Small packing firms need a floor-mounted, six-axis industrial robot arm that lifts cartons off a conveyor, swings round, turns them and sets them down. It comes with a suction gripper. The same arm must carry heavier tools in other cells.

We build machines for the trade, and sell through dealers who plan and service the cells. They expect to change a motor or a seal on site with hand tools. The arm is a middle-priced product: cost matters, but a stopped line costs the user more. We plan 1,000 a year. We can't grind gear teeth or age-harden castings, and this volume won't pay for tooling meant for tens of thousands.

The arm stands on four M16 anchors on a 300 mm square. Its tool face is ISO 9409-1-50-4-M6. An existing cabinet feeds it 200 V three-phase and signals through two plugs of housing size 16 B. The site gives 5 bar of air in an 8 mm hose. A held carton must stay held if power or air fails.

| Need | Target or limit |
|---|---|
| Payload, gripper included | 35 kg |
| Reach, base axis to wrist centre | 1,813 mm |
| Load moment on the three wrist axes | 110, 110 and 60 N m |
| Speed, base axis to tool axis | 180, 180, 200, 350, 350, 400 °/s |
| Turn about the base | at least ±150° |
| Turn of a carton at the tool, air connected | ±180° |
| Carton | 4 kg at 10 m/s² sideways, held with a margin of two |
| Repeatability at the tool face, from any side | ±0.1 mm |
| Mass | at most 280 kg |
| Surroundings | IP54, 0 to 45 °C |

**Design reasoning**

I number the axes J1 (waist) to J6 (tool).

**1. What full reach costs each axis**

The wrist limit of 110 N m puts a 35 kg load 0.32 m beyond the wrist centre. With the arm level and stretched, that load asks 35 × 9.81 × 1.98 = 680 N m at the shoulder. The links add about 760 by estimated masses.

| Axis | Holding need, N m | Motor × ratio × efficiency | Gearing's rating | Top speed |
|---|---|---|---|---|
| J1 | none | 8 × 147 × 0.83 = 976 | 980 | 184 °/s |
| J2 | about 1,440 | 12 × 150 × 0.85 = 1,530 | 1,600 | 180 °/s |
| J3 | about 590 | 4.9 × 150 × 0.85 = 625 | 600 | 200 °/s |
| J4 | 110 | 2.4 × 74 × 0.9 = 160 | peak 380 | 405 °/s |
| J5 | 110 | 1.9 × 80 × 0.8 = 122 | 70 × 2 = 140 | 375 °/s |
| J6 | 60 | 1.3 × 63 × 0.8 = 66 | 78 | 476 °/s |

J1 only accelerates. The stretched arm has about 270 kg m², so the peak of 2,450 N m gives 9 rad/s² and reaches full speed in 0.35 s.

**2. Reach, and an arm on one side**

The shoulder stands 150 mm forward of the waist, the upper arm is 790 long, and the forearm runs 860 out on a line 150 above the elbow: 150 + 790 + √(150² + 860²) = 1,813 mm.

A parallel linkage could keep J3's 6 kg motor low. It would save 6 × 9.81 × 0.79 = 46 N m at J2, but limit how far the elbow folds. I put the motor on the elbow.

A forked upper arm would need bearings in line on both sides. A single arm on the right needs one reducer at each joint, and J2's motor lies on the axis at the left. The price is twist, as the arm's middle lies 157 mm beside the forearm. The arm is therefore a closed box, about 136 × 116 with 8 mm walls.

**3. Iron below the shoulder, aluminium above**

J2 has about 90 N m to spare, which 12 kg more at the elbow would use up. So everything cast beyond the shoulder is A356 aluminium. The base is cast iron and the turret ductile iron, where weight costs no holding torque.

**4. A waist that lets the cables through**

A motor on the waist axis would be simpler, but the harness would then wind round the outside over 300° of turn. I use a hollow reducer with a fixed tube of 52 mm bore through it, and set the motor 100 mm aside on a 4:1 gear pair. The reducer's own bearings carry the arm: J2's peak and the offset weight tilt them with 3,700 + 127 × 9.81 × 0.15 = 3,890 N m, against 4,000. An accelerating arm also pushes at the shoulder, which can take them past that, so the amplifier's limit for J2 is set at 2,500 N m. The push works at most 0.28 m from the bearings' middle, and by estimated masses the arm swings as if at 0.6 m or more from the shoulder, so they then bear 2,500 × (1 + 0.28 / 0.6) + 190 = 3,860. The gearing's friction helps a motor that brakes, so the limit is 16 A when J2 drives but 11 A when it brakes. J2's own brake, closing on a moving arm when the power fails, can give 16 × 150 / 0.85 = 2,820 N m and load them with 4,330. The reducer's maker must confirm that they bear such stops; if not, J2 needs a 12 N m brake, which loads them with 3,300 and still holds 12 × 150 = 1,800 N m.

Two 22 mm pins on a 140 mm radius meet at 171°, one degree past the software limit. J1's peak presses them with 2,450 / 0.14 = 17.5 kN. At the middle of their overlap that bends them at 570 MPa, which tempered 42CrMo4 bears. A crash at speed bends a pin, and it is replaced. Whether bent pins still stop the arm's 270 × 3.14² / 2 = 1,330 J must be tested; if not, they must be thicker, up to the 28 mm that clear the reducer's case, and the software limit lower, as thicker pins meet sooner.

**5. Bolting hard to soft castings**

As-cast A356 would crush under bare screw heads. At J3 each M8 pulls 22 kN on 69 mm², or 320 MPa. An 8 mm steel ring spreads that to about 58 MPa.

- J2: eighteen M10 at 38 kN hold 6,300 N m at a friction of 0.15, against a 3,700 peak.
- J3: twelve M8 on a 72 mm circle would hold only 1,430 N m at 0.15, just under the 1,450 peak. A diamond-coated shim raises friction to 0.4 and the grip to 3,800.

**6. Where the wrist's motors go**

Three motors above the elbow, driving through concentric shafts, would keep weight back. But the shafts would fill the forearm's axis, which the cables and hose need. I keep only J4's motor there. J5's lies in the forearm and J6's in the wrist, which costs J3 about 23 N m.

J4 turns on a hollow spindle with a 44 mm bore, in two angular-contact bearings set back to back. Three spur stages in oil drive it.

J5's motor turns a corner through a bought hypoid gearbox, then drives the wrist through four gears. A belt in the same 25 mm space would have to pull 300 / 0.0425 = 7 kN at peak, too much for that width.

**7. Gears that aren't ground**

The teeth are hobbed and case hardened, and keep their run-out. Each mesh is cut with 0.1 mm of backlash. J5 has three spur meshes, so about 3 × 0.1 / 42.5 = 0.007 rad, or 0.7 mm at the tool face. Eccentric idler pins and an eccentric gearbox bush let the fitter set each to 0.04 at its tightest tooth.

**8. Cables, hose and suction**

The harness loops in the base, rises through the waist, hangs in a loop at the shoulder, climbs the arm's outer face, loops past the elbow and goes through J4's spindle. A separate plugged lead crosses J5 as a flat spiral, so it can be changed alone.

The vacuum hose is tied on both sides of J4, so only its twist passes the spindle. Its free loop at the wrist is laid out to give J6 half a turn each way.

Four 52 mm bellows cups hold 4 × 66 = 264 N. The carton needs 2 × 4 × (9.81 + 10 / 0.5) = 238 N at a friction of 0.5. The ejector sits behind the base panel, off the moving arm. It draws when its valves are dead, and a non-return valve keeps the vacuum if air fails.

**Making 1,000 a year**

- Base, turret, upper arm, elbow housing, forearm and wrist housing: sand cast, with draft and about 3 mm of stock on machined faces.
- J4 gear case and the flatter aluminium covers: gravity die cast.
- The two large hoods: moulded ABS, 3.5 mm walls, with draft.
- Brackets, plates and pressure rings: laser-cut sheet, folded where needed.
- Gears and shafts: 16MnCr5, turned, hobbed, hardened, and ground only on seats and bores.
- Bought: motors with brakes and encoders, reducers, hypoid gearbox, bearings, seals, sockets and vacuum parts.

**Putting it together**

1. Fit tube, centre gear and J1 reducer under the turret. Lower it onto the base and screw it from inside.
2. Fit the J1 and J2 drives, then the upper arm with J3's reducer.
3. Build the elbow on a bench: mesh J4's shafts with the spindle, lower all three together and close the case. Hang it on the arm.
4. Build the forearm with its wrist, setting each J5 mesh before the cover closes. Join it to the spindle.
5. Lay and plug the harness, then fit gripper, hoses and covers.

For service, the motors come out behind screwed hoods and covers. The arm is propped first, as each motor takes its brake with it. Adjustable bolt-on props for J2 and J3 must come with the arm, for 1,440 and 590 N m, as a dead motor can't drive it to a set pose. Where they bolt on, so that they hold in any pose, has still to be worked out. For J4 to J6 the tool comes off first. J5's motor comes out with its gearbox, and the last mesh is then set again. J4's bearing shim is changed with its case shut.

**Check against the brief**

The model below has no hard stops for J4 and J5, no props, no pressure switch for the air, no stronger cups for tall cartons with narrow tops, and none of the finer reducers that the first question may call for. The stops, props and switch hold up its release, and so do the tests of J1's stop pins and of the hold without air, the maker's word on the waist's bearings, the pricing, and the buyer's answers to the two questions.

- Payload: to be tested. J3 holds about 590 of its 600 N m, and the waist's bearings keep J2 well below its peak.
- Reach: met, 1,813 mm.
- Wrist moments: met, 160, 122 and 66 N m against 110, 110 and 60. The efficiencies are assumed, but friction only helps a motor that holds.
- Speeds: met at rated motor speed, with nothing to spare on J2 and J3.
- Base turn: met, ±170°.
- Connections: met as drawn, with four 18 mm holes on a 300 mm square for the M16 anchors, the ISO 9409-1-50-4-M6 tool face, two 16 B sockets and an 8 mm push-in air inlet.
- Carton turn: the drive allows ±180°. Whether the hose does with the wrist bent to both ends is to be tested. With this gripper the controller keeps J6 there, as beyond it the hose winds round the gripper.
- Carton hold: met against slipping, 264 against 238 N. A tall carton also tips the cups, so they stand 130 mm apart: with its middle 100 mm beyond them and moved along their diagonal, one cup bears 10 + 4 / (2 × 0.092) = 32 of its 66 N, a margin of 2.1. At 74 mm apart it would bear 10 + 4 / (2 × 0.052) = 48 N, a margin of 1.4. The controller keeps J5 within ±120° with this gripper, or the cups' fittings would strike the forearm. Missed for tall cartons with tops under 130 + 52 = 182 mm wide, as the cups must then move to the plate's inner holes, 74 mm apart. This stays open: there, tall cartons need cups of at least 2 × 48 = 96 N, which aren't in the model yet. Until they are, or with their middle lower still, tall cartons must be moved more gently. How long the hold lasts without air is to be tested. A pressure switch for the site's 8 mm hose comes with the arm, and needs one free input of the cabinet. It makes the arm set the carton down within that time, and the vacuum switch, which stops the arm below 0.6 bar, is passed over until it has. If the time is too short, a vacuum tank must be added.
- Repeatability: missed when a point is approached from different sides, as J5 alone can lose 3 × 0.04 / 42.5 × 100 = 0.28 mm or more with its meshes set. From one side: to be tested. Question to the buyer: is ±0.1 mm from one side enough? If not, J4 and J5 must have low-play reducers on their own axes, behind the spur gears, and J1 a reducer with far less than the usual arcminute of play, which is 0.56 mm at full reach. J3 has only 10 N m to spare, or 10 / (9.81 × 0.87) = 1.2 kg at the wrist, so a heavier J5 would call for a larger drive there too.
- Mass: about 251 kg by estimate, to be weighed.
- IP54 and 0 to 45 °C: to be tested.
- Service on site: met for the motors of J1 and J4 to J6; missed for those of J2 and J3 until their props are worked out, and for the seals of J1 to J4, which need the arm taken apart with a hoist. Question to the buyer: may dealers bring one for these? J5's seal is reached with hand tools once the wrist is out, and J6's is changed with its bought reducer, which unscrews from the front.
- Cost: not costed; castings and bought parts must be priced at 1,000 a year before release.

Two more trade-offs remain. J4 to J6 have no hard stops, so their cables rely on software limits. On J4 and J5 that is a miss, as a motor refitted at a wrong zero could tear 200 V wires. Their hard stops have still to be worked out: they must bear peaks of 380 and 300 N m in as-cast walls and take the 35 × 0.32² × 6.1² / 2 = 67 J of a load at full speed, and J5's must find room in a fork that the wrist sweeps. J4's range must then drop from ±200° to under ±180°, as a fixed stop leaves it less than a full turn. The cups share one line without check valves, so one that doesn't seal keeps the arm from moving off.

design.py (build123d, millimetres) builds the pieces and their assembly, and ends with product, the parts list, where each made piece names the folder of its shop programs. Its other words: bodies: what moves as one, the first standing still; joins: how the copies of a body hold; joints: a tree, each at 0 in the pose drawn; couples: gears, screws, belts and cables; order: each copy with the way it comes from, and how far; show: about six seconds of the product at work; stands: false if it is held, hung or bolted down; mounted: what a wall, door or bench holds; yearly: how many are made in a year; spec: the ratings, loads, sizes and flows of such a product; drives: what moves each axis; tools: tool points with their payload; harnesses: wires and cables with their ends, holds and runs, cut to length; tolerances: datums, sizes and fits that matter, by piece. Part 1 of 6:

FILE: design.py
"""Six-axis industrial arm, 35 kg at 1,813 mm reach, with a four-cup suction gripper.

Each link is drawn in its own frame: X forward, Y to the robot's left, Z up, the origin on the link's axis.
"""

import math
from functools import cache
from typing import NamedTuple

from build123d import *


# ---------------------------------------------------------------- axes and pose
SHOULDER_X, SHOULDER_Z = 150, 525
UPPER_ARM, ELBOW_RISE, FOREARM, FLANGE = 790, 150, 860, 100
POSE = {"J1": 0, "J2": 7, "J3": 5.5, "J4": 0, "J5": 77.5, "J6": 0}
RANGE = {"J1": (-170, 170), "J2": (-100, 160), "J3": (-175, 68), "J4": (-200, 200), "J5": (-120, 120), "J6": (-180, 180)}  # J5 and J6 with the suction gripper; without it they may have 140 and 450
SPEED = {"J1": 180, "J2": 180, "J3": 200, "J4": 350, "J5": 350, "J6": 400}

ON_BASE = Rot(0, 0, 180)
ON_TURRET = ON_BASE * Rot(0, 0, POSE["J1"])
ON_ARM = ON_TURRET * Pos(SHOULDER_X, 0, SHOULDER_Z) * Rot(0, POSE["J2"], 0)
ON_ELBOW = ON_ARM * Pos(0, 0, UPPER_ARM) * Rot(0, POSE["J3"], 0)
ON_FOREARM = ON_ELBOW * Pos(0, 0, ELBOW_RISE) * Rot(POSE["J4"], 0, 0)
ON_WRIST = ON_FOREARM * Pos(FOREARM, 0, 0) * Rot(0, POSE["J5"], 0)
ON_TOOL = ON_WRIST * Rot(POSE["J6"], 0, 0)

CENTRE, J2_AXIS, J3_AXIS, J4_AXIS, J5_AXIS = (0, 0), (SHOULDER_X, SHOULDER_Z), (0, UPPER_ARM), (0, ELBOW_RISE), (FOREARM, 0)
STOCK = 3  # on the machined faces of castings
LEAD_IN = 0.5
PLAY, PILOT_PLAY = 0.03, 0.08  # off the diameter of a journal or pilot that is pushed in; the larger for those with an O-ring
N7, K5 = -0.03, 0.01  # on the bores and the shafts that bearing rings are pressed into and onto
H7, G5 = 0.015, -0.01  # on those that a ring slides in and on
SHIM, END_FLOAT = 0.5, 0.3  # behind the bearings that are set, and behind those that aren't
CORD, THIN_CORD = 2.5, 1.5  # of the O-rings, which are squeezed by a fifth
GASKET, GASKET_GAP = 1, 0.8  # rubber sheet, and what the screws squeeze it to

# ---------------------------------------------------------------- sketching
WAYS = {"+X": (1, 0, 0), "-X": (-1, 0, 0), "+Y": (0, 1, 0), "-Y": (0, -1, 0), "+Z": (0, 0, 1), "-Z": (0, 0, -1)}


def point(axis, level, spot=CENTRE):
    """The point at a level along an axis; spot holds its other two coordinates."""
    xyz = list(spot[:2])
    xyz.insert("XYZ".index(axis[-1]), level)
    return Vector(*xyz)


def seat(side, level, spot=CENTRE):
    """A place on a face that looks toward side, with its Z pointing out of that face."""
    return Plane(point(side, level, spot), (0, 1, 0) if side[1] == "X" else (1, 0, 0), WAYS[side]).location


def seats(side, level, spots):
    return [seat(side, level, spot) for spot in spots]


def polar(radius, angle, about=CENTRE):
    return about[0] + radius * math.cos(math.radians(angle)), about[1] + radius * math.sin(math.radians(angle))


def bolt_circle(d, count, start=0.0, about=CENTRE):
    return [polar(d / 2, start + 360 * k / count, about) for k in range(count)]


def both_sides(spots):
    return [(u, way * v) for u, v in spots for way in (1, -1)]


def oblong(u0, u1, v0, v1, r=0):
    return [(u0, v0, r), (u1, v0, r), (u1, v1, r), (u0, v1, r)]


def corner_ways(corners):
    """Each corner (u, v, radius) with the directions to the one before and the one after."""
    spots = [Vector(*c[:2]) for c in corners]
    for k, at in enumerate(spots):
        yield at, corners[k][2], (spots[k - 1] - at).normalized(), (spots[(k + 1) % len(spots)] - at).normalized()


def inset(corners, by):
    """A counter-clockwise outline moved inward."""
    moved = []
    for at, r, back, on in corner_ways(corners):
        a, b = Vector(back.Y, -back.X), Vector(-on.Y, on.X)
        to = at + (a + b) * (by / (1 + a.dot(b)))
        moved.append((to.X, to.Y, r and max(r - by * math.copysign(1, on.cross(back).Z), 1)))
    return moved


def outline(axis, level, corners):
    """A sketch across an axis: a polygon of (u, v, radius) corners."""
    arcs = []
    for at, r, back, on in corner_ways(corners):
        half = math.acos(max(back.dot(on), -1)) / 2
        arc = [at + back * (r / math.tan(half)), at + (back + on).normalized() * (r / math.sin(half) - r), at + on * (r / math.tan(half))] if r else [at]
        arcs.append([point(axis, level, (p.X, p.Y)) for p in arc])
    edges = []
    for arc, following in zip(arcs, arcs[1:] + arcs[:1]):
        edges += [Edge.make_three_point_arc(*arc)] if len(arc) == 3 else []
        edges.append(Edge.make_line(arc[-1], following[0]))
    return Face(Wire(edges))


def lofted(axis, *sections):
    """A ruled loft through (level, corners) sections; a third number rounds the edge at that level."""
    solid = Solid.make_loft([outline(axis, s[0], s[1]).outer_wire() for s in sections], ruled=True)
    index = "XYZ".index(axis)
    for level, _, radius in (s for s in sections if len(s) == 3):
        solid = solid.fillet(radius, [e for e in solid.edges() if all(abs(tuple(e @ t)[index] - level) < 1e-4 for t in (0, 0.5, 1))])
    return solid


def flowing(axis, rows, section, count):
    """A smooth loft through even sections, on curves that pass through the rows and never overshoot them."""
    rates = [[(v - u) / (b[0] - a[0]) for u, v in zip(a, b)] for a, b in zip(rows, rows[1:])]
    slopes = [rates[0], *([2 * p * q / (p + q) if p * q > 0 else 0 for p, q in zip(a, b)] for a, b in zip(rates, rates[1:])), rates[-1]]
    wires = []
    for step in range(count + 1):
        level = rows[0][0] + (rows[-1][0] - rows[0][0]) * step / count
        k = max(i for i in range(len(rows) - 1) if rows[i][0] <= level)
        span = rows[k + 1][0] - rows[k][0]
        t = (level - rows[k][0]) / span
        sizes = [(1 - t) ** 2 * ((1 + 2 * t) * a + t * span * p) + t * t * ((3 - 2 * t) * b + (t - 1) * span * q) for a, b, p, q in zip(rows[k], rows[k + 1], slopes[k], slopes[k + 1])]
        wires.append(outline(axis, level, section(*sizes[1:])).outer_wire())
    return Solid.make_loft(wires)


def half_section(profile):
    """The sketch of a round piece, from (diameter, z) or (diameter, z, radius) corners."""
    return outline("Y", 0, [(p[0] / 2, p[1], p[2] if len(p) == 3 else 0) for p in profile])


def drum(axis, spot, *profile):
    """A solid of revolution about an axis through spot, from (diameter, level[, radius]) corners."""
    return seat("+" + axis, 0, spot) * Solid.revolve(half_section([(0, profile[0][1]), *profile, (0, profile[-1][1])]), 360, Axis.Z)


def prism(axis, start, end, corners):
    return Solid.extrude(outline(axis, start, corners), point(axis, end - start))


def gabled(u0, u1, half, r0=0, r1=0, lean=0.025):
    """A section that is widest at v = 0, where its mould parts."""
    return [(u0, 0, 0), (u0 + lean * half, -half, r0), (u1 - lean * half, -half, r1), (u1, 0, 0), (u1 - lean * half, half, r1), (u0 + lean * half, half, r0)]


# ---------------------------------------------------------------- machined features and screwed joints
PITCH = {3: 0.5, 4: 0.7, 5: 0.8, 6: 1, 8: 1.25, 10: 1.5, 12: 1.75, 20: 2.5}
CLEARANCE = {3: 3.3, 4: 4.5, 5: 5.5, 6: 6.6, 8: 9, 10: 11, 12: 13.5}
HEAD = {3: 5.5, 4: 7, 5: 8.5, 6: 10, 8: 13, 10: 16, 12: 18}  # ISO 4762
BUTTON_HEAD = {3: 5.7, 5: 9.5, 6: 10.5}  # ISO 7380
COUNTERBORE = {3: 6.5, 4: 8, 5: 9.5, 6: 11, 8: 15, 10: 18, 12: 20}
HEX_KEY = {3: 2.5, 4: 3, 5: 4, 6: 5, 8: 6, 10: 8, 12: 10, 20: 14}
KEYS = {10: (3, 1.4), 14: (5, 2.3), 19: (6, 2.8), 20: (6, 2.8), 22: (6, 2.8)}  # DIN 6885, by shaft: width, depth in the hub
G18, G18_PITCH = 9.73, 0.907  # G1/8 pipe thread
DRILL_POINT = 140
RAMP = 30  # degrees, of the lead-in for an O-ring that goes in unseen
FIT, SEAL = "H7", "H8"
LEAD_INS = {FIT: LEAD_IN, SEAL: 1}  # a seal's bore is to DIN 3760
MARK_DEEP = 0.8


class Holes(NamedTuple):
    """Like holes, one at each place. steps: (diameter, depth[, FIT or SEAL]) from the mouth inward; kind says how the last step is cut."""
    kind: str
    places: list
    steps: tuple
    pitch: float = 0

    def within(self, place):
        return self._replace(places=[place.inverse() * p for p in self.places])

    @property
    def tap_drill(self):
        d, depth = self.steps[-1]
        return round((d - self.pitch) * 20) / 20, depth + 3 * self.pitch

    def solids(self):
        if self.kind == "spigot":
            (d, depth), (outer, _) = self.steps
            profile = [(d - 2 * LEAD_IN, 0), (outer, 0), (outer, -depth), (d, -depth), (d, -LEAD_IN)]
        elif self.kind == "ramp":
            (d, depth), = self.steps
            profile = [(0, 0), (d + 2 * depth * math.tan(math.radians(RAMP)), 0), (d, -depth), (0, -depth)]
        else:
            profile, top = [(0, 0)], 0
            for d, depth, *fit in (*self.steps, *([self.tap_drill] if self.kind == "tap" else [])):
                profile += [*([(d + 2 * LEAD_INS[fit[0]], -top), (d, -top - LEAD_INS[fit[0]])] if fit else [(d, -top)]), (d, -depth)]
                top = depth
            profile.append((0, -top - (self.kind not in ("bore", "skim")) * d / 2 / math.tan(math.radians(DRILL_POINT / 2))))
        tool = Solid.revolve(half_section(profile), 360, Axis.Z)
        return [place * tool for place in self.places]

    def threads(self):
        d, depth = self.steps[-1]
        return [{"male": False, "d": d, "pitch": self.pitch, "from": list(p.position), "to": list((p * Pos(0, 0, -depth)).position)} for p in self.places]


class Milled(NamedTuple):
    """A face or a pocket's floor at a level, cleared to a height above it."""
    side: str
    level: float
    corners: list
    height: float = 3 * STOCK

    def solids(self):
        return [prism(self.side[1], self.level, self.level + self.height * sum(WAYS[self.side]), self.corners)]


class Scribed(NamedTuple):
    """A zero mark: a V groove between two spots on a face. A pair across each joint lines up where its angle is 0."""
    side: str
    level: float
    start: tuple
    end: tuple

    def solids(self):
        a, b = (point(self.side, self.level, spot) for spot in (self.start, self.end))
        return [Plane(a, b - a, WAYS[self.side]).location * prism("X", 0, (b - a).length, [(0, -MARK_DEEP, 0), (MARK_DEEP + 1, 1, 0), (-MARK_DEEP - 1, 1, 0)])]


def rim_mark(d, start, end, angle):
    """A zero mark across the rim of a round piece."""
    return Rot(0, 0, angle) * Scribed("+X", d / 2, (0, start), (0, end)).solids()[0]


def drilled(places, *steps):
    return Holes("drill", places, steps)


def bored(places, *steps):
    return Holes("bore", places, steps)


def reamed(places, d, depth):
    return Holes("ream", places, ((d, depth),))


def dowel_seats(side, level, spots, d, depth):
    """A reamed hole for the first dowel, and for the second a slot that points at it."""
    (u, v), half = spots[1], (d + PLAY) / 2
    return [reamed([seat(side, level, spots[0])], d, depth), Milled(side, level - depth * sum(WAYS[side]), oblong(u - half - 1, u + half + 1, v - half, v + half, d / 2 - 0.1), depth)]


def tapped(places, *steps, pitch=0):
    return Holes("tap", places, steps, pitch or PITCH[steps[-1][0]])


def raised(places, by):
    return [p * Pos(0, 0, by) for p in places]


class Screws(NamedTuple):
    """Screws whose heads bear at places and pass through grip before their thread bites."""
    size: int
    length: int
    places: list
    grip: float
    sunk: float = 0
    standard: str = "ISO4762"
    lock: str = "thread lock"

    def clear(self, through=0):
        steps = [(COUNTERBORE[self.size], self.sunk)] * bool(self.sunk) + [(CLEARANCE[self.size], self.sunk + (through or self.grip) + 1)]
        return drilled(raised(self.places, self.sunk), *steps)

    def nut_hole(self, sheet=2):
        return drilled(raised(self.places, -self.grip), (CLEARANCE[self.size], sheet + 1))

    def nuts(self, sheet=2):
        return [place * Rot(180, 0, 0) for place in raised(self.places, -self.grip - sheet)]

    def thread(self, deeper=0):
        return tapped(raised(self.places, 0.5 - self.grip), (self.size, 0.5 + self.length - self.grip + math.ceil(2 * PITCH[self.size]) + deeper))


def buttons(size, length, places, grip):
    return Screws(size, length, places, grip, standard="ISO7380")


def hood_screws(places, wall):
    """Liquid thread lock would craze the ABS."""
    return buttons(5, 12, places, wall)._replace(lock="nylon patch")


def earth_screw(length, place):
    """It holds one terminal on bare metal."""
    return Screws(6, length, [place], 0, lock="nylon patch")


def ports(places, above, depth, thread=10):
    """M10 x 1 lubricant ports to DIN 3852, spot-faced from above their seat, with the passage behind them."""
    return [tapped(raised(places, above), (16, above), (10, above + thread), pitch=1), *([drilled(places, (6, depth))] if depth > 13 else [])]


def machine(cuts):
    """Takes the features out of the piece that is being built."""
    for cut in cuts:
        add(cut.solids(), mode=Mode.SUBTRACT)


# ---------------------------------------------------------------- spur gears
# The teeth are hobbed and case hardened. A mesh has room for 0.14 off its centres: 0.065 for the quench's run-out, 0.04 for the bores or a motor's pilot, 0.016 for the housing at 0 C.
BACKLASH = 0.1


class Teeth(NamedTuple):
    module: float
    count: int
    start: float
    end: float

    @property
    def tip(self):
        return self.module * (self.count + 2)

    def centres(self, mate):
        return self.module * (self.count + mate.count) / 2

    def phase(self, at, mate, mate_at, mate_phase):
        """The angle at which this gear meshes with its mate."""
        toward = math.degrees(math.atan2(at[1] - mate_at[1], at[0] - mate_at[0]))
        return (toward + 180 - (180 - (toward - mate_phase) * mate.count) / self.count) % (360 / self.count)

    def gaps(self):
        """What a 20 degree hob takes away; a tooth stands on +X."""
        pitch, pressure = self.module * self.count / 2, math.radians(20)
        base, root, over = pitch * math.cos(pressure), pitch - 1.25 * self.module, pitch + 1.2 * self.module
        low, flank = max(base, root), []
        for r in (low + (over - low) * t for t in (0, 0.1, 0.3, 0.6, 1)):
            roll = math.acos(base / r)
            flank.append((r, math.degrees((math.pi / 2 + BACKLASH / 2 / self.module) / self.count + math.tan(roll) - roll - math.tan(pressure) + pressure)))
        left, right = ([Vector(*polar(r, way * angle), self.start) for r, angle in flank] for way in (1, -1))
        floor = [Vector(*polar(root, way * 0.7 * flank[0][1]), self.start) for way in (1, -1)] if base > root else []
        chain = [left[0], *floor, right[0]]
        edges = [Edge.make_spline(left), Edge.make_spline(right), Edge.make_line(left[-1], right[-1]), *(Edge.make_line(a, b) for a, b in zip(chain, chain[1:]))]
        gap = Solid.extrude(Face(Wire(edges)), (0, 0, self.end - self.start))
        return [Rot(0, 0, 360 * (k + 0.5) / self.count) * gap for k in range(self.count)]


def pressed_bore(shaft):
    """The bore of a gear that is tight on its keyed shaft; warmed to 170 C, it goes on with a light push."""
    return shaft - round(0.002 * shaft, 2)


def keyway(shaft, start, end):
    width, depth = KEYS[shaft]
    return prism("Z", start, end, oblong(0, shaft / 2 + depth, -width / 2, width / 2))


def key(shaft, start, end):
    width, depth = KEYS[shaft]
    return prism("Z", start, end, oblong(0, shaft / 2 + depth - 0.3, (PLAY - width) / 2, (width - PLAY) / 2))


# ---------------------------------------------------------------- folded sheet
class Flap(NamedTuple):
    """A flange on the edge through at, facing toward. Its own sketch has u along the bend and v outward."""
    at: tuple
    toward: float
    width: float
    angle: float
    length: float = 0
    flaps: tuple = ()
    shape: list = None

    @property
    def corners(self):
        tip = 0 if self.flaps else 3
        return self.shape or [(-self.width / 2, 0, 0), (self.width / 2, 0, 0), (self.width / 2, self.length, tip), (-self.width / 2, self.length, tip)]

    @property
    def hinge(self):
        return Pos(*self.at) * Rot(0, 0, self.toward - 90)

    def pivot(self, thickness):
        """The bend's axis, for an inner radius of one thickness."""
        return thickness * (2 if self.angle > 0 else -1)

    def folded(self, thickness):
        return self.hinge * Pos(0, 0, self.pivot(thickness)) * Rot(self.angle, 0, 0) * Pos(0, 0, -self.pivot(thickness))


class Sheet(NamedTuple):
    place: Location
    thickness: float
    corners: list
    flaps: tuple = ()
    windows: tuple = ()


def fold(sheet):
    """Adds a panel, and each of its flanges with its bend, to the piece that is being built."""
    add(sheet.place * prism("Z", 0, sheet.thickness, sheet.corners))
    for window in sheet.windows:
        add(sheet.place * prism("Z", 0, sheet.thickness, window), mode=Mode.SUBTRACT)
    for flap in sheet.flaps:
        edge = outline("Y", 0, oblong(-flap.width / 2, flap.width / 2, 0, sheet.thickness))
        add(sheet.place * flap.hinge * Solid.revolve(edge, abs(flap.angle), Axis((0, 0, flap.pivot(sheet.thickness)), (flap.angle, 0, 0))))
        fold(Sheet(sheet.place * flap.folded(sheet.thickness), sheet.thickness, flap.corners, flap.flaps))


def flat_plate(sheet, cuts):
    with BuildPart() as plate:
        fold(sheet)
        machine(cuts)
    return plate.part


def lobed(d, count, start, r):
    """The outline of a ring with a rounded corner at each of its screws."""
    return [(*spot, r) for spot in bolt_circle(d, count, start)]


def gasket_holes(gasket, *screws):
    """A hole for each screw that passes through."""
    def on_top(place):
        at = (gasket.place.inverse() * place).position
        return gasket.place * Pos(at.X, at.Y, gasket.thickness)

    return [drilled([on_top(place) for place in s.places], (CLEARANCE[s.size], gasket.thickness + 1)) for s in screws]


# ---------------------------------------------------------------- servo motors, built to order with sealed, keyed shafts
class Servo(NamedTuple):
    """The flange's face lies on z = 0, the shaft points down and the sockets stand on +X."""
    name: str
    torque: float
    square: float
    pilot: float
    circle: float
    screw: tuple  # size, length
    flange: float
    ends: tuple  # of stator, brake and encoder
    shaft: tuple  # diameter, length
    plug: float  # across the power plug; 0 for a motor with its sockets sunk in its side
    mouth: float
    facing: int
    grams: int
    shoulder: float = 7  # of the shaft, from the flange

    @property
    def cap(self):
        return min(self.square - 8, 90)

    def screws(self, place):
        return Screws(*self.screw, [place * Pos(*spot, self.flange) for spot in bolt_circle(self.circle, 4, 45)], self.flange)

    def socket(self, power):
        return (self.square + self.plug) / 2 + 0.5, (self.plug / 2 + 2) * (1 if power else -1), self.mouth


J1_MOTOR = Servo("AC servo motor 130 mm, 2.5 kW, 8 N m, 4500 rpm, with 12 N m brake and absolute encoder", 8, 130, 110, 145, (8, 25), 12, (145, 190, 232), (22, 46), 28, 165, -1, 11000)
J2_MOTOR = Servo("AC servo motor 130 mm, 3.3 kW, 12 N m, 4500 rpm, with 16 N m brake and absolute encoder", 12, 130, 110, 145, (8, 25), 12, (160, 200, 238), (22, 46), 28, 175, -1, 13500)
J3_MOTOR = Servo("AC servo motor 100 mm, 1.5 kW, 4.9 N m, 5000 rpm, with 8 N m brake and absolute encoder", 4.9, 100, 95, 115, (8, 25), 10, (130, 166, 202), (19, 42), 21, 146, -1, 6000)
J4_MOTOR = Servo("AC servo motor 80 mm, 750 W, 2.4 N m, 5000 rpm, with 3.2 N m brake and absolute encoder", 2.4, 80, 70, 90, (5, 16), 8, (108, 146, 180), (10, 42), 15, 130, -1, 3200, 29)
J5_MOTOR = Servo("AC servo motor 60 mm, 600 W, 1.9 N m, 5000 rpm, with 2 N m brake and absolute encoder", 1.9, 60, 50, 70, (5, 16), 6, (100, 126, 150), (14, 24), 15, 36, 1, 2100)
J6_MOTOR = Servo("AC servo motor 60 mm, 400 W, 1.3 N m, 5000 rpm, with 1.5 N m brake and absolute encoder", 1.3, 60, 50, 70, (5, 16), 6, (66, 86, 103), (14, 30), 0, 34, 0, 1400)
SUNK_SOCKETS = {"power": ("Micro-Fit 2x3", -5, 10.2), "encoder": ("Micro-Fit 2x5", 5, 16.2)}  # plug, place across the motor, length


# ---------------------------------------------------------------- base and J1
FOOT, FOOT_HEIGHT, ANCHOR_PITCH, BASE_TOP, BASE_CEILING, BASE_REAR = 343, 22, 300, 250, 222, -185
TABLE_Z, TABLE_TOP, DECK_Z = 318, 352, 380
J1_CARRIER_D, J1_CARRIER_Z, J1_CASE_D, J1_PILOT, TUBE_D = 176, 245, 250, 196, 60
PANEL_THICK, BASE_BRACKET_THICK = 4, 3
PANEL_OUT = BASE_REAR - PANEL_THICK
PANEL_FOAM, BASE_FACE = 3, BASE_REAR + 2  # closed-cell foam takes up the cast face
POWER_SOCKET, SIGNAL_SOCKET, BATTERY_BOX, FUSE_HOLDER, AIR_INLET, EARTH_STUD = (-28, 119), (28, 119), (90, 118), (66, 166), (-85, 80), (-63, 171)  # on the panel: y, z
PANEL_OPENING = oblong(-106, 106, 45, 180, 12)
INLET_GROMMET = (16, 13)  # hole, bore
SOCKET_HOLES = both_sides([(-16, 51.5), (16, 51.5)])  # housing size 16 B: holes 32 x 103, cut-out 35 x 86
VALVE_THICK, VALVE_HALF, VALVE_PORT, VALVE_GAP = 18, 13.5, 8, 7
VALVE_AT = Plane((BASE_REAR + VALVE_GAP + VALVE_HALF, AIR_INLET[0] - VALVE_THICK / 2, AIR_INLET[1] + VALVE_PORT), WAYS["+Z"], WAYS["+Y"]).location

J1_CARRIER_SCREWS = Screws(12, 45, seats("-Z", BASE_CEILING, bolt_circle(142, 9)), J1_CARRIER_Z - BASE_CEILING)
J1_CASE_SCREWS = Screws(10, 70, seats("-Z", TABLE_Z - 54, bolt_circle(224, 12, 15)), 54, 11)
TUBE_SCREWS = Screws(5, 16, seats("-Z", J1_CARRIER_Z - 6, bolt_circle(74, 4, 45)), 6)
PANEL_SCREWS = Screws(5, 16, seats("-X", PANEL_OUT, [(y, z) for y in (-116, 0, 116) for z in (36, 189)]), BASE_FACE - PANEL_OUT)
SOCKET_SCREWS = Screws(4, 8, seats("-X", PANEL_OUT - 4, [(y + u, z + v) for y, z in (POWER_SOCKET, SIGNAL_SOCKET) for u, v in SOCKET_HOLES]), 4)
BATTERY_SCREWS = Screws(4, 8, seats("-X", PANEL_OUT - 4, [(BATTERY_BOX[0], BATTERY_BOX[1] + v) for v in (-39, 39)]), 4, lock="nylon patch")
BASE_BRACKET_SCREWS = Screws(5, 12, seats("-X", PANEL_OUT, [(-58, 52), (58, 52)]), PANEL_THICK)
VALVE_SCREWS = Screws(3, 22, [VALVE_AT * place for place in seats("-Z", 0, [(-17.5, 9), (17.5, 9)])], VALVE_THICK)
# The earth bar stands on bare metal behind the panel. It has one terminal for each motor, for the base, for the upper arm and for the power socket's earth contact.
EARTH_BAR_AT, EARTH_BAR_LONG, EARTH_BAR_HIGH, EARTH_BAR_FOOT, EARTH_WAYS, EARTH_PITCH = seat("+X", BASE_REAR, EARTH_STUD), 91, 12, 4.5, 9, 8
EARTH_BAR_SCREW = Screws(4, 8, [EARTH_BAR_AT * Pos(EARTH_BAR_LONG, 0, EARTH_BAR_FOOT)], EARTH_BAR_FOOT, lock="nylon patch")
PANEL_EARTH_SCREW, BASE_EARTH_SCREW = earth_screw(16, EARTH_BAR_AT * Pos(0, 0, EARTH_BAR_FOOT)), earth_screw(10, seat("-Z", BASE_CEILING, (-76, 0)))
J1_STOP_RADIUS = 140
J1_STOPS = [seat("+Z", BASE_TOP, (-J1_STOP_RADIUS, 0)), seat("-Z", TABLE_Z, (J1_STOP_RADIUS, 0))]  # on the base, on the turret
STOP_D, STOP_SUNK, STOP_PROUD = 22, 44, 46  # a stop pin bears the drive's peak torque; in a crash at speed it bends, and is driven out and replaced
STOP_PIN_OUT = [(STOP_D - 2, -STOP_SUNK), (STOP_D + 0.05, 3 - STOP_SUNK), (STOP_D + 0.05, STOP_PROUD - 2), (STOP_D - 4, STOP_PROUD)]
J1_GREASE_DRAIN = seat("+Y", J1_CASE_D / 2 - 3.5, (0, 264))  # below the discs and opposite the inlet


def stop_seat(place, drift=0):
    return [bored([place], (STOP_D, STOP_SUNK, FIT)), *([drilled(raised([place], -STOP_SUNK), (10, drift))] if drift else [])]


def make_stop_pin():
    with BuildPart() as pin:
        revolve(half_section([(0, -STOP_SUNK), *STOP_PIN_OUT, (0, STOP_PROUD)]), Axis.Z)
    return pin.part


BASE_PLUG_SPOTS = bolt_circle(226, 4, 45)  # the tooling holes in the top open into the wiring room, so they are tapped and plugged
BASE_TOOLING_HOLES = [drilled(seats("+Z", BASE_TOP + STOCK, BASE_PLUG_SPOTS), (8, 27)), drilled(seats("+Z", FOOT_HEIGHT, both_sides([(-118, 156), (118, 156)])), (8, 27))]

BASE_CUTS = [
    *BASE_TOOLING_HOLES,
    Milled("-Z", 0, oblong(-220, 190, -190, 190)),
    Milled("-Z", BASE_CEILING, oblong(-94, 94, -94, 94, 70)),
    Milled("+Z", BASE_TOP, oblong(-170, 170, -170, 170)),
    bored([seat("+Z", BASE_TOP)], (J1_CARRIER_D, BASE_TOP - J1_CARRIER_Z, FIT)),
    drilled(seats("+Z", J1_CARRIER_Z, bolt_circle(142, 9)), (CLEARANCE[12], 24)),
    drilled(seats("-Z", 0, bolt_circle(ANCHOR_PITCH * math.sqrt(2), 4, 45)), (18, FOOT_HEIGHT + 2)),  # for M16 anchors
    *stop_seat(J1_STOPS[0], 16),
    tapped(seats("+Z", BASE_TOP, BASE_PLUG_SPOTS), (10, 11), pitch=1),
    Scribed("+Z", BASE_TOP, (0, -122), (0, -150)),
    BASE_EARTH_SCREW.thread(),
    PANEL_SCREWS.thread(),
]


@cache
def base_form():
    foot, box = oblong(-FOOT / 2, FOOT / 2, -FOOT / 2, FOOT / 2, 20), oblong(BASE_FACE - 5.8, -40, -131, 131, 8)
    with BuildPart() as form:
        add(lofted("Z", (-STOCK, foot), (FOOT_HEIGHT, inset(foot, 0.8), 3)))
        add(drum("Z", CENTRE, (335, 5), (334, FOOT_HEIGHT + 1), (320, FOOT_HEIGHT + 8, 12), (306, BASE_TOP + STOCK, 16), (200, BASE_TOP + STOCK)))
        add(lofted("Z", (-STOCK, box), (204, inset(box, 4.2), 3)))
        add(drum("Z", (-J1_STOP_RADIUS, 0), (62, 196), (59, BASE_TOP + STOCK)))
        split(bisect_by=Plane.YZ.offset(BASE_FACE))  # the core forms the panel's face
    return form.part


def base_cores():
    with BuildPart() as core:
        add(drum("Z", CENTRE, (298, -50), (302, -STOCK), (286, BASE_CEILING + 6, 14), (186, BASE_CEILING + 6), (168, BASE_CEILING - STOCK), (100, BASE_CEILING - STOCK), (94, 290)))
        add(prism("X", BASE_FACE - 20, -60, PANEL_OPENING))
        add(prism("X", BASE_FACE + 18, -60, oblong(-117, 117, 20, 192, 12)))
        add(drum("Z", (-J1_STOP_RADIUS, 0), (46, 194), (50, BASE_TOP)), mode=Mode.SUBTRACT)
    return [core.part]


def make_base():
    with BuildPart() as base:
        add(base_form())
        add(base_cores(), mode=Mode.SUBTRACT)
        machine(BASE_CUTS)
    return base.part


PANEL = Sheet(seat("+X", PANEL_OUT), PANEL_THICK, oblong(-124, 124, 27, 198, 6), windows=[oblong(y - 17.5, y + 17.5, z - 43, z + 43, 3) for y, z in (POWER_SOCKET, SIGNAL_SOCKET)])
PANEL_CUTS = [PANEL_SCREWS.clear(), BASE_BRACKET_SCREWS.clear(), SOCKET_SCREWS.thread(), BATTERY_SCREWS.thread(), EARTH_BAR_SCREW.thread(),
              *(drilled([seat("-X", PANEL_OUT, spot)], (d, PANEL_THICK + 1)) for spot, d in ((BATTERY_BOX, 20), (FUSE_HOLDER, 12.5), (AIR_INLET, INLET_GROMMET[0]), (EARTH_STUD, CLEARANCE[6])))]
PANEL_GASKET = Sheet(seat("+X", BASE_REAR), PANEL_FOAM, PANEL.corners, windows=[PANEL_OPENING])
PANEL_GASKET_CUTS = gasket_holes(PANEL_GASKET, PANEL_SCREWS)
BASE_BRACKET = Sheet(seat("+X", BASE_REAR), BASE_BRACKET_THICK,
                     [(-67, 46, 3), (67, 46, 3), (67, 58, 3), (15, 58, 0), (15, 61, 0), (-15, 61, 0), (-15, 58, 0), (-53, 58, 3), (-53, 112, 3), (-70, 112, 0), (-70, 64, 0), (-67, 64, 0)],
                     [Flap((-70, 88), 180, 48, 90, 31), Flap((0, 61), 90, 30, 90, 124)])  # for the air valve, for the harness
BASE_BRACKET_CUTS = [BASE_BRACKET_SCREWS.nut_hole(BASE_BRACKET_THICK), VALVE_SCREWS.thread()]


def make_connector_panel():
    with BuildPart() as panel:
        fold(PANEL)
        machine(PANEL_CUTS)
    return panel.part


def make_panel_gasket():
    return flat_plate(PANEL_GASKET, PANEL_GASKET_CUTS)


def make_base_cable_bracket():
    with BuildPart() as bracket:
        fold(BASE_BRACKET)
        machine(BASE_BRACKET_CUTS)
    return bracket.part


TUBE_AT = seat("+Z", J1_CARRIER_Z)
TUBE_OUT = [(85, -6), (86, -5.5), (86, 0), (TUBE_D, 0), (TUBE_D, 129.5), (TUBE_D - 4, 133)]
TUBE_BORE = [(55, -6), (52, -4.5), (52, 132), (54, 133)]
TUBE_RING_Z = 20
TUBE_GROOVE = (TUBE_D - 1.6 * THIN_CORD, TUBE_RING_Z - 1, TUBE_RING_Z + 1)  # floor, from, to
TUBE_CUTS = [TUBE_SCREWS.clear().within(TUBE_AT)]


def make_cable_tube():
    with BuildPart() as tube:
        revolve(half_section(TUBE_OUT + TUBE_BORE[::-1]), Axis.Z)
        revolve(half_section(oblong(TUBE_GROOVE[0], TUBE_D, *TUBE_GROOVE[1:])), Axis.Z, mode=Mode.SUBTRACT)
        machine(TUBE_CUTS)
    return tube.part


CENTRE_TEETH, J1_TEETH = Teeth(1.25, 128, 0, 18), Teeth(1.25, 32, 0, 20)
CENTRE_GEAR_Z, J1_BEARING_Z, J1_SEAL_Z = 333, 354, 367
J1_MOTOR_SPOT = (0, CENTRE_TEETH.centres(J1_TEETH))
CENTRE_GEAR_AT = seat("+Z", CENTRE_GEAR_Z)
CENTRE_GEAR_SCREWS = Screws(6, 20, seats("+Z", CENTRE_GEAR_Z + 11, bolt_circle(94, 6)), 11, 7)
CENTRE_GEAR_OUT = [(CENTRE_TEETH.tip, 0), (CENTRE_TEETH.tip, 18), (75, 18), (75, 21), (70 + K5, 21), (70 + K5, 30.5), (69, 31)]
CENTRE_GEAR_BORE = [(71, 0), (70, 0.5), (70, 4), (63, 4), (63, 31)]
CENTRE_GEAR_CUTS = [drilled(seats("+Z", CENTRE_TEETH.end, bolt_circle(132, 3, 30)), (8, 19)), CENTRE_GEAR_SCREWS.clear().within(CENTRE_GEAR_AT)]  # grease ways, screws
J1_TURN = Rot(0, 0, J1_TEETH.phase(J1_MOTOR_SPOT, CENTRE_TEETH, CENTRE, 0))
J1_PINION_AT = seat("+Z", CENTRE_GEAR_Z - 1, J1_MOTOR_SPOT) * J1_TURN
J1_PINION_OUT = [(J1_TEETH.tip, 0), (J1_TEETH.tip, 20), (36, 20), (36, 40.5), (35, 41)]
J1_PINION_BORE = [(23, 0), (22, 0.5), (22, 40.5), (23, 41)]
J1_SET_SCREW_AT = seat("+Y", 11 + 6, (0, 32))
J1_PINION_CUTS = [tapped(raised([J1_SET_SCREW_AT], 1), (5, 10))]


def make_centre_gear():
    with BuildPart() as gear:
        revolve(half_section(CENTRE_GEAR_OUT + CENTRE_GEAR_BORE[::-1]), Axis.Z)
        machine(CENTRE_GEAR_CUTS)
        add(CENTRE_TEETH.gaps(), mode=Mode.SUBTRACT)
    return gear.part


def make_j1_pinion():
    with BuildPart() as pinion:
        revolve(half_section(J1_PINION_OUT + J1_PINION_BORE[::-1]), Axis.Z)
        add(keyway(22, 0, 41), mode=Mode.SUBTRACT)
        machine(J1_PINION_CUTS)
        add(J1_TEETH.gaps(), mode=Mode.SUBTRACT)
    return pinion.part


# ---------------------------------------------------------------- turret, hood and J2
DRUM_Y, TURRET_PARTING, J2_PILOT, J2_CARRIER_D = -79, -60, 196, 170
TABLE_PLAN = [(-150, TURRET_PARTING, 0), (-128, -112, 50), (-62, -150, 60), (58, -150, 24), (122, -76, 20), (197, -76, 6), (198, TURRET_PARTING, 0),
              (182, 92, 30), (98, 168, 30), (-76, 168, 30), (-132, 70, 90)]
DOME_TOP, GEAR_DOME = 364, [(-94, TURRET_PARTING, 0), (-44, -93, 30), (44, -93, 30), (94, TURRET_PARTING, 0), (91, 93, 80), (-91, 93, 80)]
SHOULDER = [(70, 330, 0), (181, 330, 0), (262.5, 482, 24), (262.5, 637.5, 92), (38, 637.5, 100), (38, 470, 60)]
SHOULDER_POCKET = [(10, 310, 0), (148, 310, 0), (247, 485, 14), (247, 622, 78), (96, 622, 0), (96, 670, 0), (10, 670, 0)]
HOOD_RIM, HOOD_WALL = 3, 3.5
HOOD = [(HOOD_RIM, [(-104, 354, 24), (194, 354, 24), (263, 482, 24), (263, 638, 92), (90, 638, 20), (66, 653, 20), (-104, 653, 50)]),
        (200, [(-94, 372.5, 24), (194, 372.5, 24), (253, 482, 24), (253, 628, 66), (86, 628, 20), (60, 643, 20), (-94, 643, 46)], 22),
        (246, [(-44, 410, 20), (182, 410, 20), (213, 482, 24), (213, 591, 24), (82, 591, 20), (56, 593, 20), (-44, 593, 22)], 16)]
HOOD_DRAFT = math.degrees(math.atan2(10, HOOD[1][0] - HOOD_RIM))
HOOD_SEAM = [(-40, 300, 0), (114, 300, 0), (114, 356, 0), (42, 492, 40), (42, 700, 0), (-40, 700, 0)]  # seen from the front: y, z


def on_wall(sections, side, along, y, axis="Y"):
    """A place on one flat side of a shape that is lofted along an axis, a share of the way along that side."""
    (y0, near), (y1, far) = (s[:2] for s in sections[:2])
    a, b, c, d = (point(axis, level, corners[k]) for level, corners in ((y0, near), (y1, far)) for k in (side, side + 1))
    start, end = a + (b - a) * along, c + (d - c) * along
    return Plane(start + (end - start) * ((y - y0) / (y1 - y0)), b - a, (end - start).cross(b - a) * (1 if axis == "Y" else -1)).location


HOOD_TABS = [Flap((-96.4, 540), 180, 24, -90 - HOOD_DRAFT, 20), Flap((0, 645.4), 90, 24, -90 - HOOD_DRAFT, 20)]
HOOD_PLATE = Sheet(seat("-Y", 2), 2, [(-103, 420, 3), (-82, 420, 3), (-82, 480, 10), (24, 480, 10), (40, 462, 6), (80, 462, 3), (80, 643, 3), (66, 652, 10), (15, 652, 2), (15, 642, 0), (12, 642, 0),
                                      (12, 645.4, 0), (-12, 645.4, 0), (-12, 642, 0), (-15, 642, 0), (-15, 652, 2), (-103, 652, 49), (-103, 555, 2), (-93, 555, 0), (-93, 552, 0), (-96.4, 552, 0),
                                      (-96.4, 528, 0), (-93, 528, 0), (-93, 525, 0), (-103, 525, 2)], HOOD_TABS)
HOOD_SCREWS = hood_screws([on_wall(HOOD, 2, 0.3, 52), on_wall(HOOD, 1, 0.58, 86)], HOOD_WALL)
HOOD_TAB_SCREWS = hood_screws([HOOD_PLATE.place * tab.folded(2) * Pos(0, 12, 2 + HOOD_WALL) for tab in HOOD_TABS], HOOD_WALL)
HOOD_PLATE_SCREWS = Screws(6, 12, seats("+Y", 2, [(62, 484), (62, 562)]), 2)
CABLE_BOX = Sheet(seat("-Y", -48), 2, [(-84, 476, 0), (20, 476, 3), (20, 561, 0), (-62, 561, 0), (-84, 539, 0)],
                  [Flap((-20, 561), 90, 80, -90, 42, [Flap((0, 42), 90, 80, 90, 18)]), Flap((-84, 506.5), 180, 61, -90, 45), Flap((-73, 550), 135, 28, -90, 45)])
CABLE_BOX_SCREWS = Screws(5, 8, seats("-Y", -2, [(-45, 578), (5, 578)]), 2)
HOOD_PLATE_CUTS = [HOOD_PLATE_SCREWS.clear(), HOOD_TAB_SCREWS.nut_hole(), CABLE_BOX_SCREWS.nut_hole()]
CABLE_BOX_CUTS = [CABLE_BOX_SCREWS.clear()]
TONGUE_TIP, TONGUE_WAY = (-128, -72), 240
DECK_BRACKET = Sheet(seat("+Z", DECK_Z), 4, [*((*polar(12, TONGUE_WAY + turn, TONGUE_TIP), 0) for turn in (-90, 90)),
                                              (-74, -40, 10), (-44, -22, 6), (-34, -12, 4), (-27, -12, 0), (-27, 12, 0), (-34, 12, 4), (-44, 22, 4), (-70, 22, 4), (-78, -4, 10)],
                     [Flap((-27, 0), 0, 24, 90, 18), Flap(TONGUE_TIP, TONGUE_WAY, 24, -60, 28)])
DECK_BRACKET_SCREWS = Screws(6, 12, seats("+Z", DECK_Z + DECK_BRACKET.thickness, [(-58, 12), (-60, -14)]), DECK_BRACKET.thickness)
DECK_BRACKET_CUTS = [DECK_BRACKET_SCREWS.clear()]
ZERO_PLATE = Sheet(seat("-Z", TABLE_Z), 2, [(-30, 128, 3), (30, 128, 3), (30, 146, 0), (-30, 146, 0)],
                   [Flap((0, 146), 90, 60, 90, shape=[(-30, 0, 0), (30, 0, 0), (30, 14, 3), (2, 14, 0), (0, 10, 0), (-2, 14, 0), (-30, 14, 3)])])  # its notch stands over J1's zero marks
ZERO_PLATE_SCREWS = Screws(5, 8, seats("-Z", TABLE_Z - 2, [(x, -137) for x in (-22, 22)]), 2)  # clear of the grease inlet and the transport bracket's threads
ZERO_PLATE_CUTS = [ZERO_PLATE_SCREWS.clear()]
ZERO_PAD = oblong(120, 135, -9, 9, 3)  # on each side of J2's ring
HOOD_GATE, SPRUE = (84, 500), 5
HOOD_CUTS = [drilled(raised(HOOD_SCREWS.places + HOOD_TAB_SCREWS.places, 1), (6.5, HOOD_WALL + 2))]

J1_MOTOR_SEAT, J2_MOTOR_SEAT = seat("+Z", DECK_Z, J1_MOTOR_SPOT), seat("+Y", 0, J2_AXIS)
J1_MOTOR_SCREWS, J2_MOTOR_SCREWS = J1_MOTOR.screws(J1_MOTOR_SEAT), J2_MOTOR.screws(J2_MOTOR_SEAT)
J2_CASE_SCREWS = Screws(10, 35, seats("-Y", DRUM_Y - 17, bolt_circle(222, 16, 11.25, J2_AXIS)), 17)
EYE_BOLT_AT = seat("+Z", 642, (188, -52))  # it lifts the turret alone; the whole arm is slung by transport brackets
J1_GREASE_IN, J1_GREASE_VENT, J2_GREASE_OUT = seat("-Y", -147, (14, 334)), seat("+Z", DECK_Z, (-56, -46)), seat("+Y", 0, (SHOULDER_X, SHOULDER_Z + 76))

TURRET_TOOLING_HOLES = drilled(seats("+Z", TABLE_TOP, [(-30, -134), (30, -134), (-128, 20)]), (8, 42))

TURRET_CUTS = [
    TURRET_TOOLING_HOLES,
    Milled("-Z", TABLE_Z, oblong(-170, 220, -170, 190), 12),
    bored([seat("-Z", TABLE_Z)], (J1_PILOT, 9, FIT), (168, J1_BEARING_Z - TABLE_Z), (90 + H7, J1_BEARING_Z + 10 + 2 * END_FLOAT - TABLE_Z, FIT), (80, J1_SEAL_Z + 8 - TABLE_Z, SEAL), (64, 72)),
    J1_CASE_SCREWS.thread(),
    *stop_seat(J1_STOPS[1], 14),
    ZERO_PLATE_SCREWS.thread(),
    Milled("+Z", DECK_Z, [(-130, -57, 0), (-21, -57, 26), (-21, 33, 0), (80, 33, 26), (80, 130, 0), (120, 130, 0), (120, 220, 0), (-130, 220, 0)]),
    bored([J1_MOTOR_SEAT], (J1_MOTOR.pilot, 6, FIT), (44, 50)),
    J1_MOTOR_SCREWS.thread(),
    DECK_BRACKET_SCREWS.thread(),
    *ports([J1_GREASE_VENT], 9, 28),
    tapped(raised([EYE_BOLT_AT], 12), (27, 12), (8, 27)),
    Milled("-Y", DRUM_Y, oblong(10, 290, 385, 665)),
    bored([seat("-Y", DRUM_Y, J2_AXIS)], (J2_PILOT, 53, FIT)),
    J2_CASE_SCREWS.thread(),
    Scribed("-Y", DRUM_Y, polar(124, 0, J2_AXIS), polar(138, 0, J2_AXIS)),
    Milled("+Y", 0, [(25, 448, 0), (228, 448, 26), (228, 590, 26), (170, 616, 26), (25, 616, 0)]),
    bored([J2_MOTOR_SEAT], (J2_MOTOR.pilot, 6, FIT)),
    J2_MOTOR_SCREWS.thread(),
    HOOD_PLATE_SCREWS.thread(),
    HOOD_SCREWS.thread(),
    *ports([J2_GREASE_OUT], 1, 28),
    *ports([J1_GREASE_IN], 4, 66),
    tapped(seats("+Y", 168, [(-48, 334), (-22, 336), (72, 330)]), (10, 16)),  # for the transport brackets
    tapped(seats("-Y", -150, [(-14, 333), (43, 333)]), (10, 16)),
]


@cache
def turret_form():
    under = TABLE_Z - STOCK / 2
    deck = oblong(-72, 76, 335, DECK_Z + STOCK, 4)
    stop_lug = [(-70, 340, 0), (90, 340, 0), (90, 438, 0), (-60, 438, 6)]
    motor_pad = [(46, 458, 24), (217, 458, 20), (217, 586, 20), (164, 611, 10), (136, 611, 10), (46, 580, 24)]
    stop_boss = oblong(116, 184, 340, 372, 6)
    neck_pocket = [(92, 358, 10), (174, 358, 10), (202, 412, 10), (92, 412, 10)]
    with BuildPart() as table:
        extrude(outline("Z", 300, TABLE_PLAN), 100)
        add(prism("X", -200, 220, [(-160, under, 0), (TURRET_PARTING, under - 4.5, 0), (180, under, 0), (180, TABLE_TOP - 5, 0), (TURRET_PARTING, TABLE_TOP, 0), (-160, TABLE_TOP - 4, 0)]), mode=Mode.INTERSECT)
    with BuildPart() as lip:
        add(lofted("Y", *((s[0], inset(s[1], HOOD_WALL + 0.05)) for s in HOOD[:2])))
        add(prism("X", 93, 300, inset(HOOD_SEAM, -18)), mode=Mode.INTERSECT)
        add(prism("X", 0, 300, inset(HOOD_SEAM, 1)))
    with BuildPart() as dome:
        extrude(outline("Z", 340, GEAR_DOME), 30)
        add(prism("X", -200, 220, [(-100, 330, 0), (100, 330, 0), (100, DOME_TOP - 3.2, 0), (TURRET_PARTING, DOME_TOP, 0), (-100, DOME_TOP - 3.2, 0)]), mode=Mode.INTERSECT)
    with BuildPart() as shroud:
        add(lofted("Y", (-2, inset(SHOULDER, -0.8)), (138, inset(SHOULDER, 6.3))))
        add(lip.part, mode=Mode.INTERSECT)
        add(lofted("Y", (-2, SHOULDER_POCKET), (140, inset(SHOULDER_POCKET, -2.7))), mode=Mode.SUBTRACT)
    with BuildPart() as form:
        add([table.part, dome.part])
        add(lofted("Y", (DRUM_Y + 2, inset(SHOULDER, -2.5)), (TURRET_PARTING, inset(SHOULDER, -3.7)), (-2, inset(SHOULDER, -0.8))))
        add(shroud.part)
        add(lofted("Y", (-70, inset(deck, -4)), (TURRET_PARTING, inset(deck, -4.5)), (166, deck)))
        add(lofted("Y", (-75, stop_lug), (TURRET_PARTING, inset(stop_lug, -0.5))))
        add(drum("Y", J2_AXIS, (254, DRUM_Y - STOCK), (256, TURRET_PARTING), (252, -42, 30), (216, -8)))
        add(lofted("Y", (-3, motor_pad), (STOCK, inset(motor_pad, 0.5))))
        add(lofted("Y", (-58, inset(neck_pocket, 2)), (0, neck_pocket)), mode=Mode.SUBTRACT)
        add(lofted("Y", (TURRET_PARTING, inset(stop_boss, -1.8)), (30, stop_boss)))
        add(Pos(SHOULDER_X, 0, SHOULDER_Z) * lofted("Y", (DRUM_Y - STOCK, ZERO_PAD), (TURRET_PARTING, inset(ZERO_PAD, -0.6))))
    return form.part


def turret_cores():
    return [drum("Z", CENTRE, (188, 300), (188, TABLE_Z + 5), (161, TABLE_Z + 6), (161, J1_BEARING_Z - 4, 6), (72, J1_BEARING_Z - 4), (72, J1_SEAL_Z), (56, J1_SEAL_Z + 4), (56, 395)),
            drum("Y", J2_AXIS, (184, -130), (188, TURRET_PARTING), (186, -30, 6), (70, -30), (66, 40))]


def make_turret():
    with BuildPart() as turret:
        add(turret_form())
        add(turret_cores(), mode=Mode.SUBTRACT)
        machine(TURRET_CUTS)
    return turret.part


def dimple(spot, crown):
    return drum("Y", spot, (20, crown - 1.5), (30, crown + 1))


def sprue_stub(spot, crown):
    """It stands in a hood's dimple, and is cut off level with the crown."""
    return drum("Y", spot, (SPRUE, crown - 2), (SPRUE, crown))


@cache
def turret_hood_form(wall=0):
    (y0, rim), (y1, waist, r1), (y2, crown, r2) = HOOD
    return lofted("Y", (y0, inset(rim, wall)), (y1 - 0.4 * wall, inset(waist, wall), r1 - wall), (y2 - wall, inset(crown, 0.4 * wall), r2 - wall)) - dimple(HOOD_GATE, y2 - wall)


def turret_hood_openings():
    return [prism("X", 92, 300, HOOD_SEAM) & prism("Z", 300, 700, [(92, -10, 0), (300, -10, 0), (300, 130, 0), (100, 130, 0)]),
            prism("Z", 330, 392, [(-96.5, -10, 0), (112, -10, 0), (109, 110, 0), (82, 169, 8), (-74, 169, 6), (-78, 82, 20), (-94, 42, 20)])]


def make_turret_hood():
    with BuildPart() as hood:
        add([turret_hood_form(), sprue_stub(HOOD_GATE, HOOD[-1][0])])
        add(turret_hood_form(HOOD_WALL), mode=Mode.SUBTRACT)
        add(turret_hood_openings(), mode=Mode.SUBTRACT)
        machine(HOOD_CUTS)
    return hood.part


def make_hood_plate():
    with BuildPart() as plate:
        fold(HOOD_PLATE)
        machine(HOOD_PLATE_CUTS)
    return plate.part


def make_cable_box():
    with BuildPart() as box:
        fold(CABLE_BOX)
        machine(CABLE_BOX_CUTS)
    return box.part

def make_j1_zero_plate():
    with BuildPart() as plate:
        fold(ZERO_PLATE)
        machine(ZERO_PLATE_CUTS)
    return plate.part


def make_turret_cable_bracket():
    with BuildPart() as bracket:
        fold(DECK_BRACKET)
        machine(DECK_BRACKET_CUTS)
    return bracket.part


# ---------------------------------------------------------------- upper arm
ARM_IN, ARM_OUT, ARM_PADS, ARM_PARTING, ARM_WALL = -98, -215, -217, -111, 8
J2_FACE, J2_RECESS, J3_RECESS, J3_PILOT = -125, -150, -186, 130
# along the arm: z, half width, outer face, width and depth of the outer bevel
ARM_ROWS = [(0, 122, -180, 30, 46), (90, 104, -212, 32, 48), (160, 83, ARM_OUT, 20, 30), (250, 70, ARM_OUT, 11, 18), (330, 68, ARM_OUT, 10, 16),
            (630, 68, ARM_OUT, 10, 16), (700, 71, -214, 14, 34), (UPPER_ARM, 81, -190, 20, 30)]
CORE_HOLES = [(0, 274 + 168 * k) for k in range(3)]
ARM_COVER_Z, ARM_CLAMP_Z, ARM_CABLE_Y, TIE_PITCH, CLAMP_THICK = (170, 632), (134, 668), -234, 28, 3
J2_PORT_RING = 14  # bore of the O-ring round the grease way into the reducer

J2_OUTPUT_SPOTS = [polar(r, group + turn) for group in (-90, 30, 150) for r, turn in [(42, 0), *((66, 15 * k) for k in range(-2, 3))]]
J2_PRESSURE_RING = Sheet(seat("-Y", J2_RECESS), 5, lobed(161, 12, 15, 20))  # it spreads 38 kN a screw (60 N m) over the casting, and the joint holds 6300 N m
J2_OUTPUT_SCREWS = Screws(10, 50, seats("-Y", J2_RECESS - J2_PRESSURE_RING.thickness, J2_OUTPUT_SPOTS), J2_FACE - J2_RECESS + J2_PRESSURE_RING.thickness)
J2_PRESSURE_RING_CUTS = [J2_OUTPUT_SCREWS.clear(), drilled(raised([J2_PRESSURE_RING.place], J2_PRESSURE_RING.thickness), (56, 6))]
OUTPUT_DOWEL, J2_DOWEL_AT = (8, 24), seat("+Y", J2_FACE, polar(66, 90))  # half of it stands in each side of a joint
J3_CASE_SCREWS = Screws(8, 30, seats("+Y", ARM_IN + 14, bolt_circle(147, 12, 15, J3_AXIS)), 14)
ARM_COVER_SCREWS = Screws(6, 12, seats("-Y", ARM_PADS - 2, [(x, z) for x in (-45, 45) for z in (208, 602)]), 2)
ARM_CLAMP_SCREWS = Screws(6, 12, seats("-Y", ARM_PADS - CLAMP_THICK, [(-44, z + v) for z in ARM_CLAMP_Z for v in (-16, 16)]), CLAMP_THICK)
ARM_EARTH_SCREW = earth_screw(10, seat("-Y", ARM_PADS, (19, 210)))  # under the cable cover
J2_STOPS = seats("+Y", ARM_IN, [(-17, 205), (17, 205)])  # the buffer, and the spare hole that narrows the range
ARM_PLUGS = [seat("-Y", J2_RECESS), *seats("-Y", J3_RECESS, [J3_AXIS, (0, UPPER_ARM + 38)])]

ARM_CUTS = [
    Milled("+Y", ARM_IN, oblong(-145, 145, -145, 145)),
    Milled("+Y", ARM_IN, oblong(-100, 100, UPPER_ARM - 100, UPPER_ARM + 100)),
    Milled("+Y", ARM_IN, oblong(-60, 60, 170, 315)),
    bored([seat("+Y", ARM_IN)], (242, 10), (J2_CARRIER_D, ARM_IN - J2_FACE, FIT), (J2_PORT_RING + 2 * CORD, ARM_IN - J2_FACE + 0.8 * CORD)),
    bored([seat("+Y", ARM_IN, J3_AXIS)], (J3_PILOT, 55, FIT)),
    J3_CASE_SCREWS.thread(),
    reamed([J2_DOWEL_AT], 8, 13),
    Scribed("+Y", ARM_IN, (119, 0), (138, 0)),
    Milled("-Y", ARM_PADS, oblong(-70, 70, 85, 240)),
    Milled("-Y", ARM_PADS, oblong(-70, 70, 570, 715)),
    bored([seat("-Y", ARM_PADS)], (164, J2_RECESS - ARM_PADS)),
    bored([seat("-Y", ARM_PADS, J3_AXIS)], (100, J3_RECESS - ARM_PADS)),
    J2_OUTPUT_SCREWS.clear(),
    ARM_COVER_SCREWS.thread(3),
    ARM_CLAMP_SCREWS.thread(8),
    ARM_EARTH_SCREW.thread(),
    *ports(ARM_PLUGS, 1, 27),
    tapped(J2_STOPS, (20, 40)),
]


def arm_section(half, outer, bevel, depth):
    inner = ARM_IN - 1
    side = half - 0.03 * (inner - outer - depth)
    return [(-half, inner, 12), (-side, outer + depth, 14), (bevel - side, outer, 12), (side - bevel, outer, 12), (side, outer + depth, 14), (half, inner, 12)]
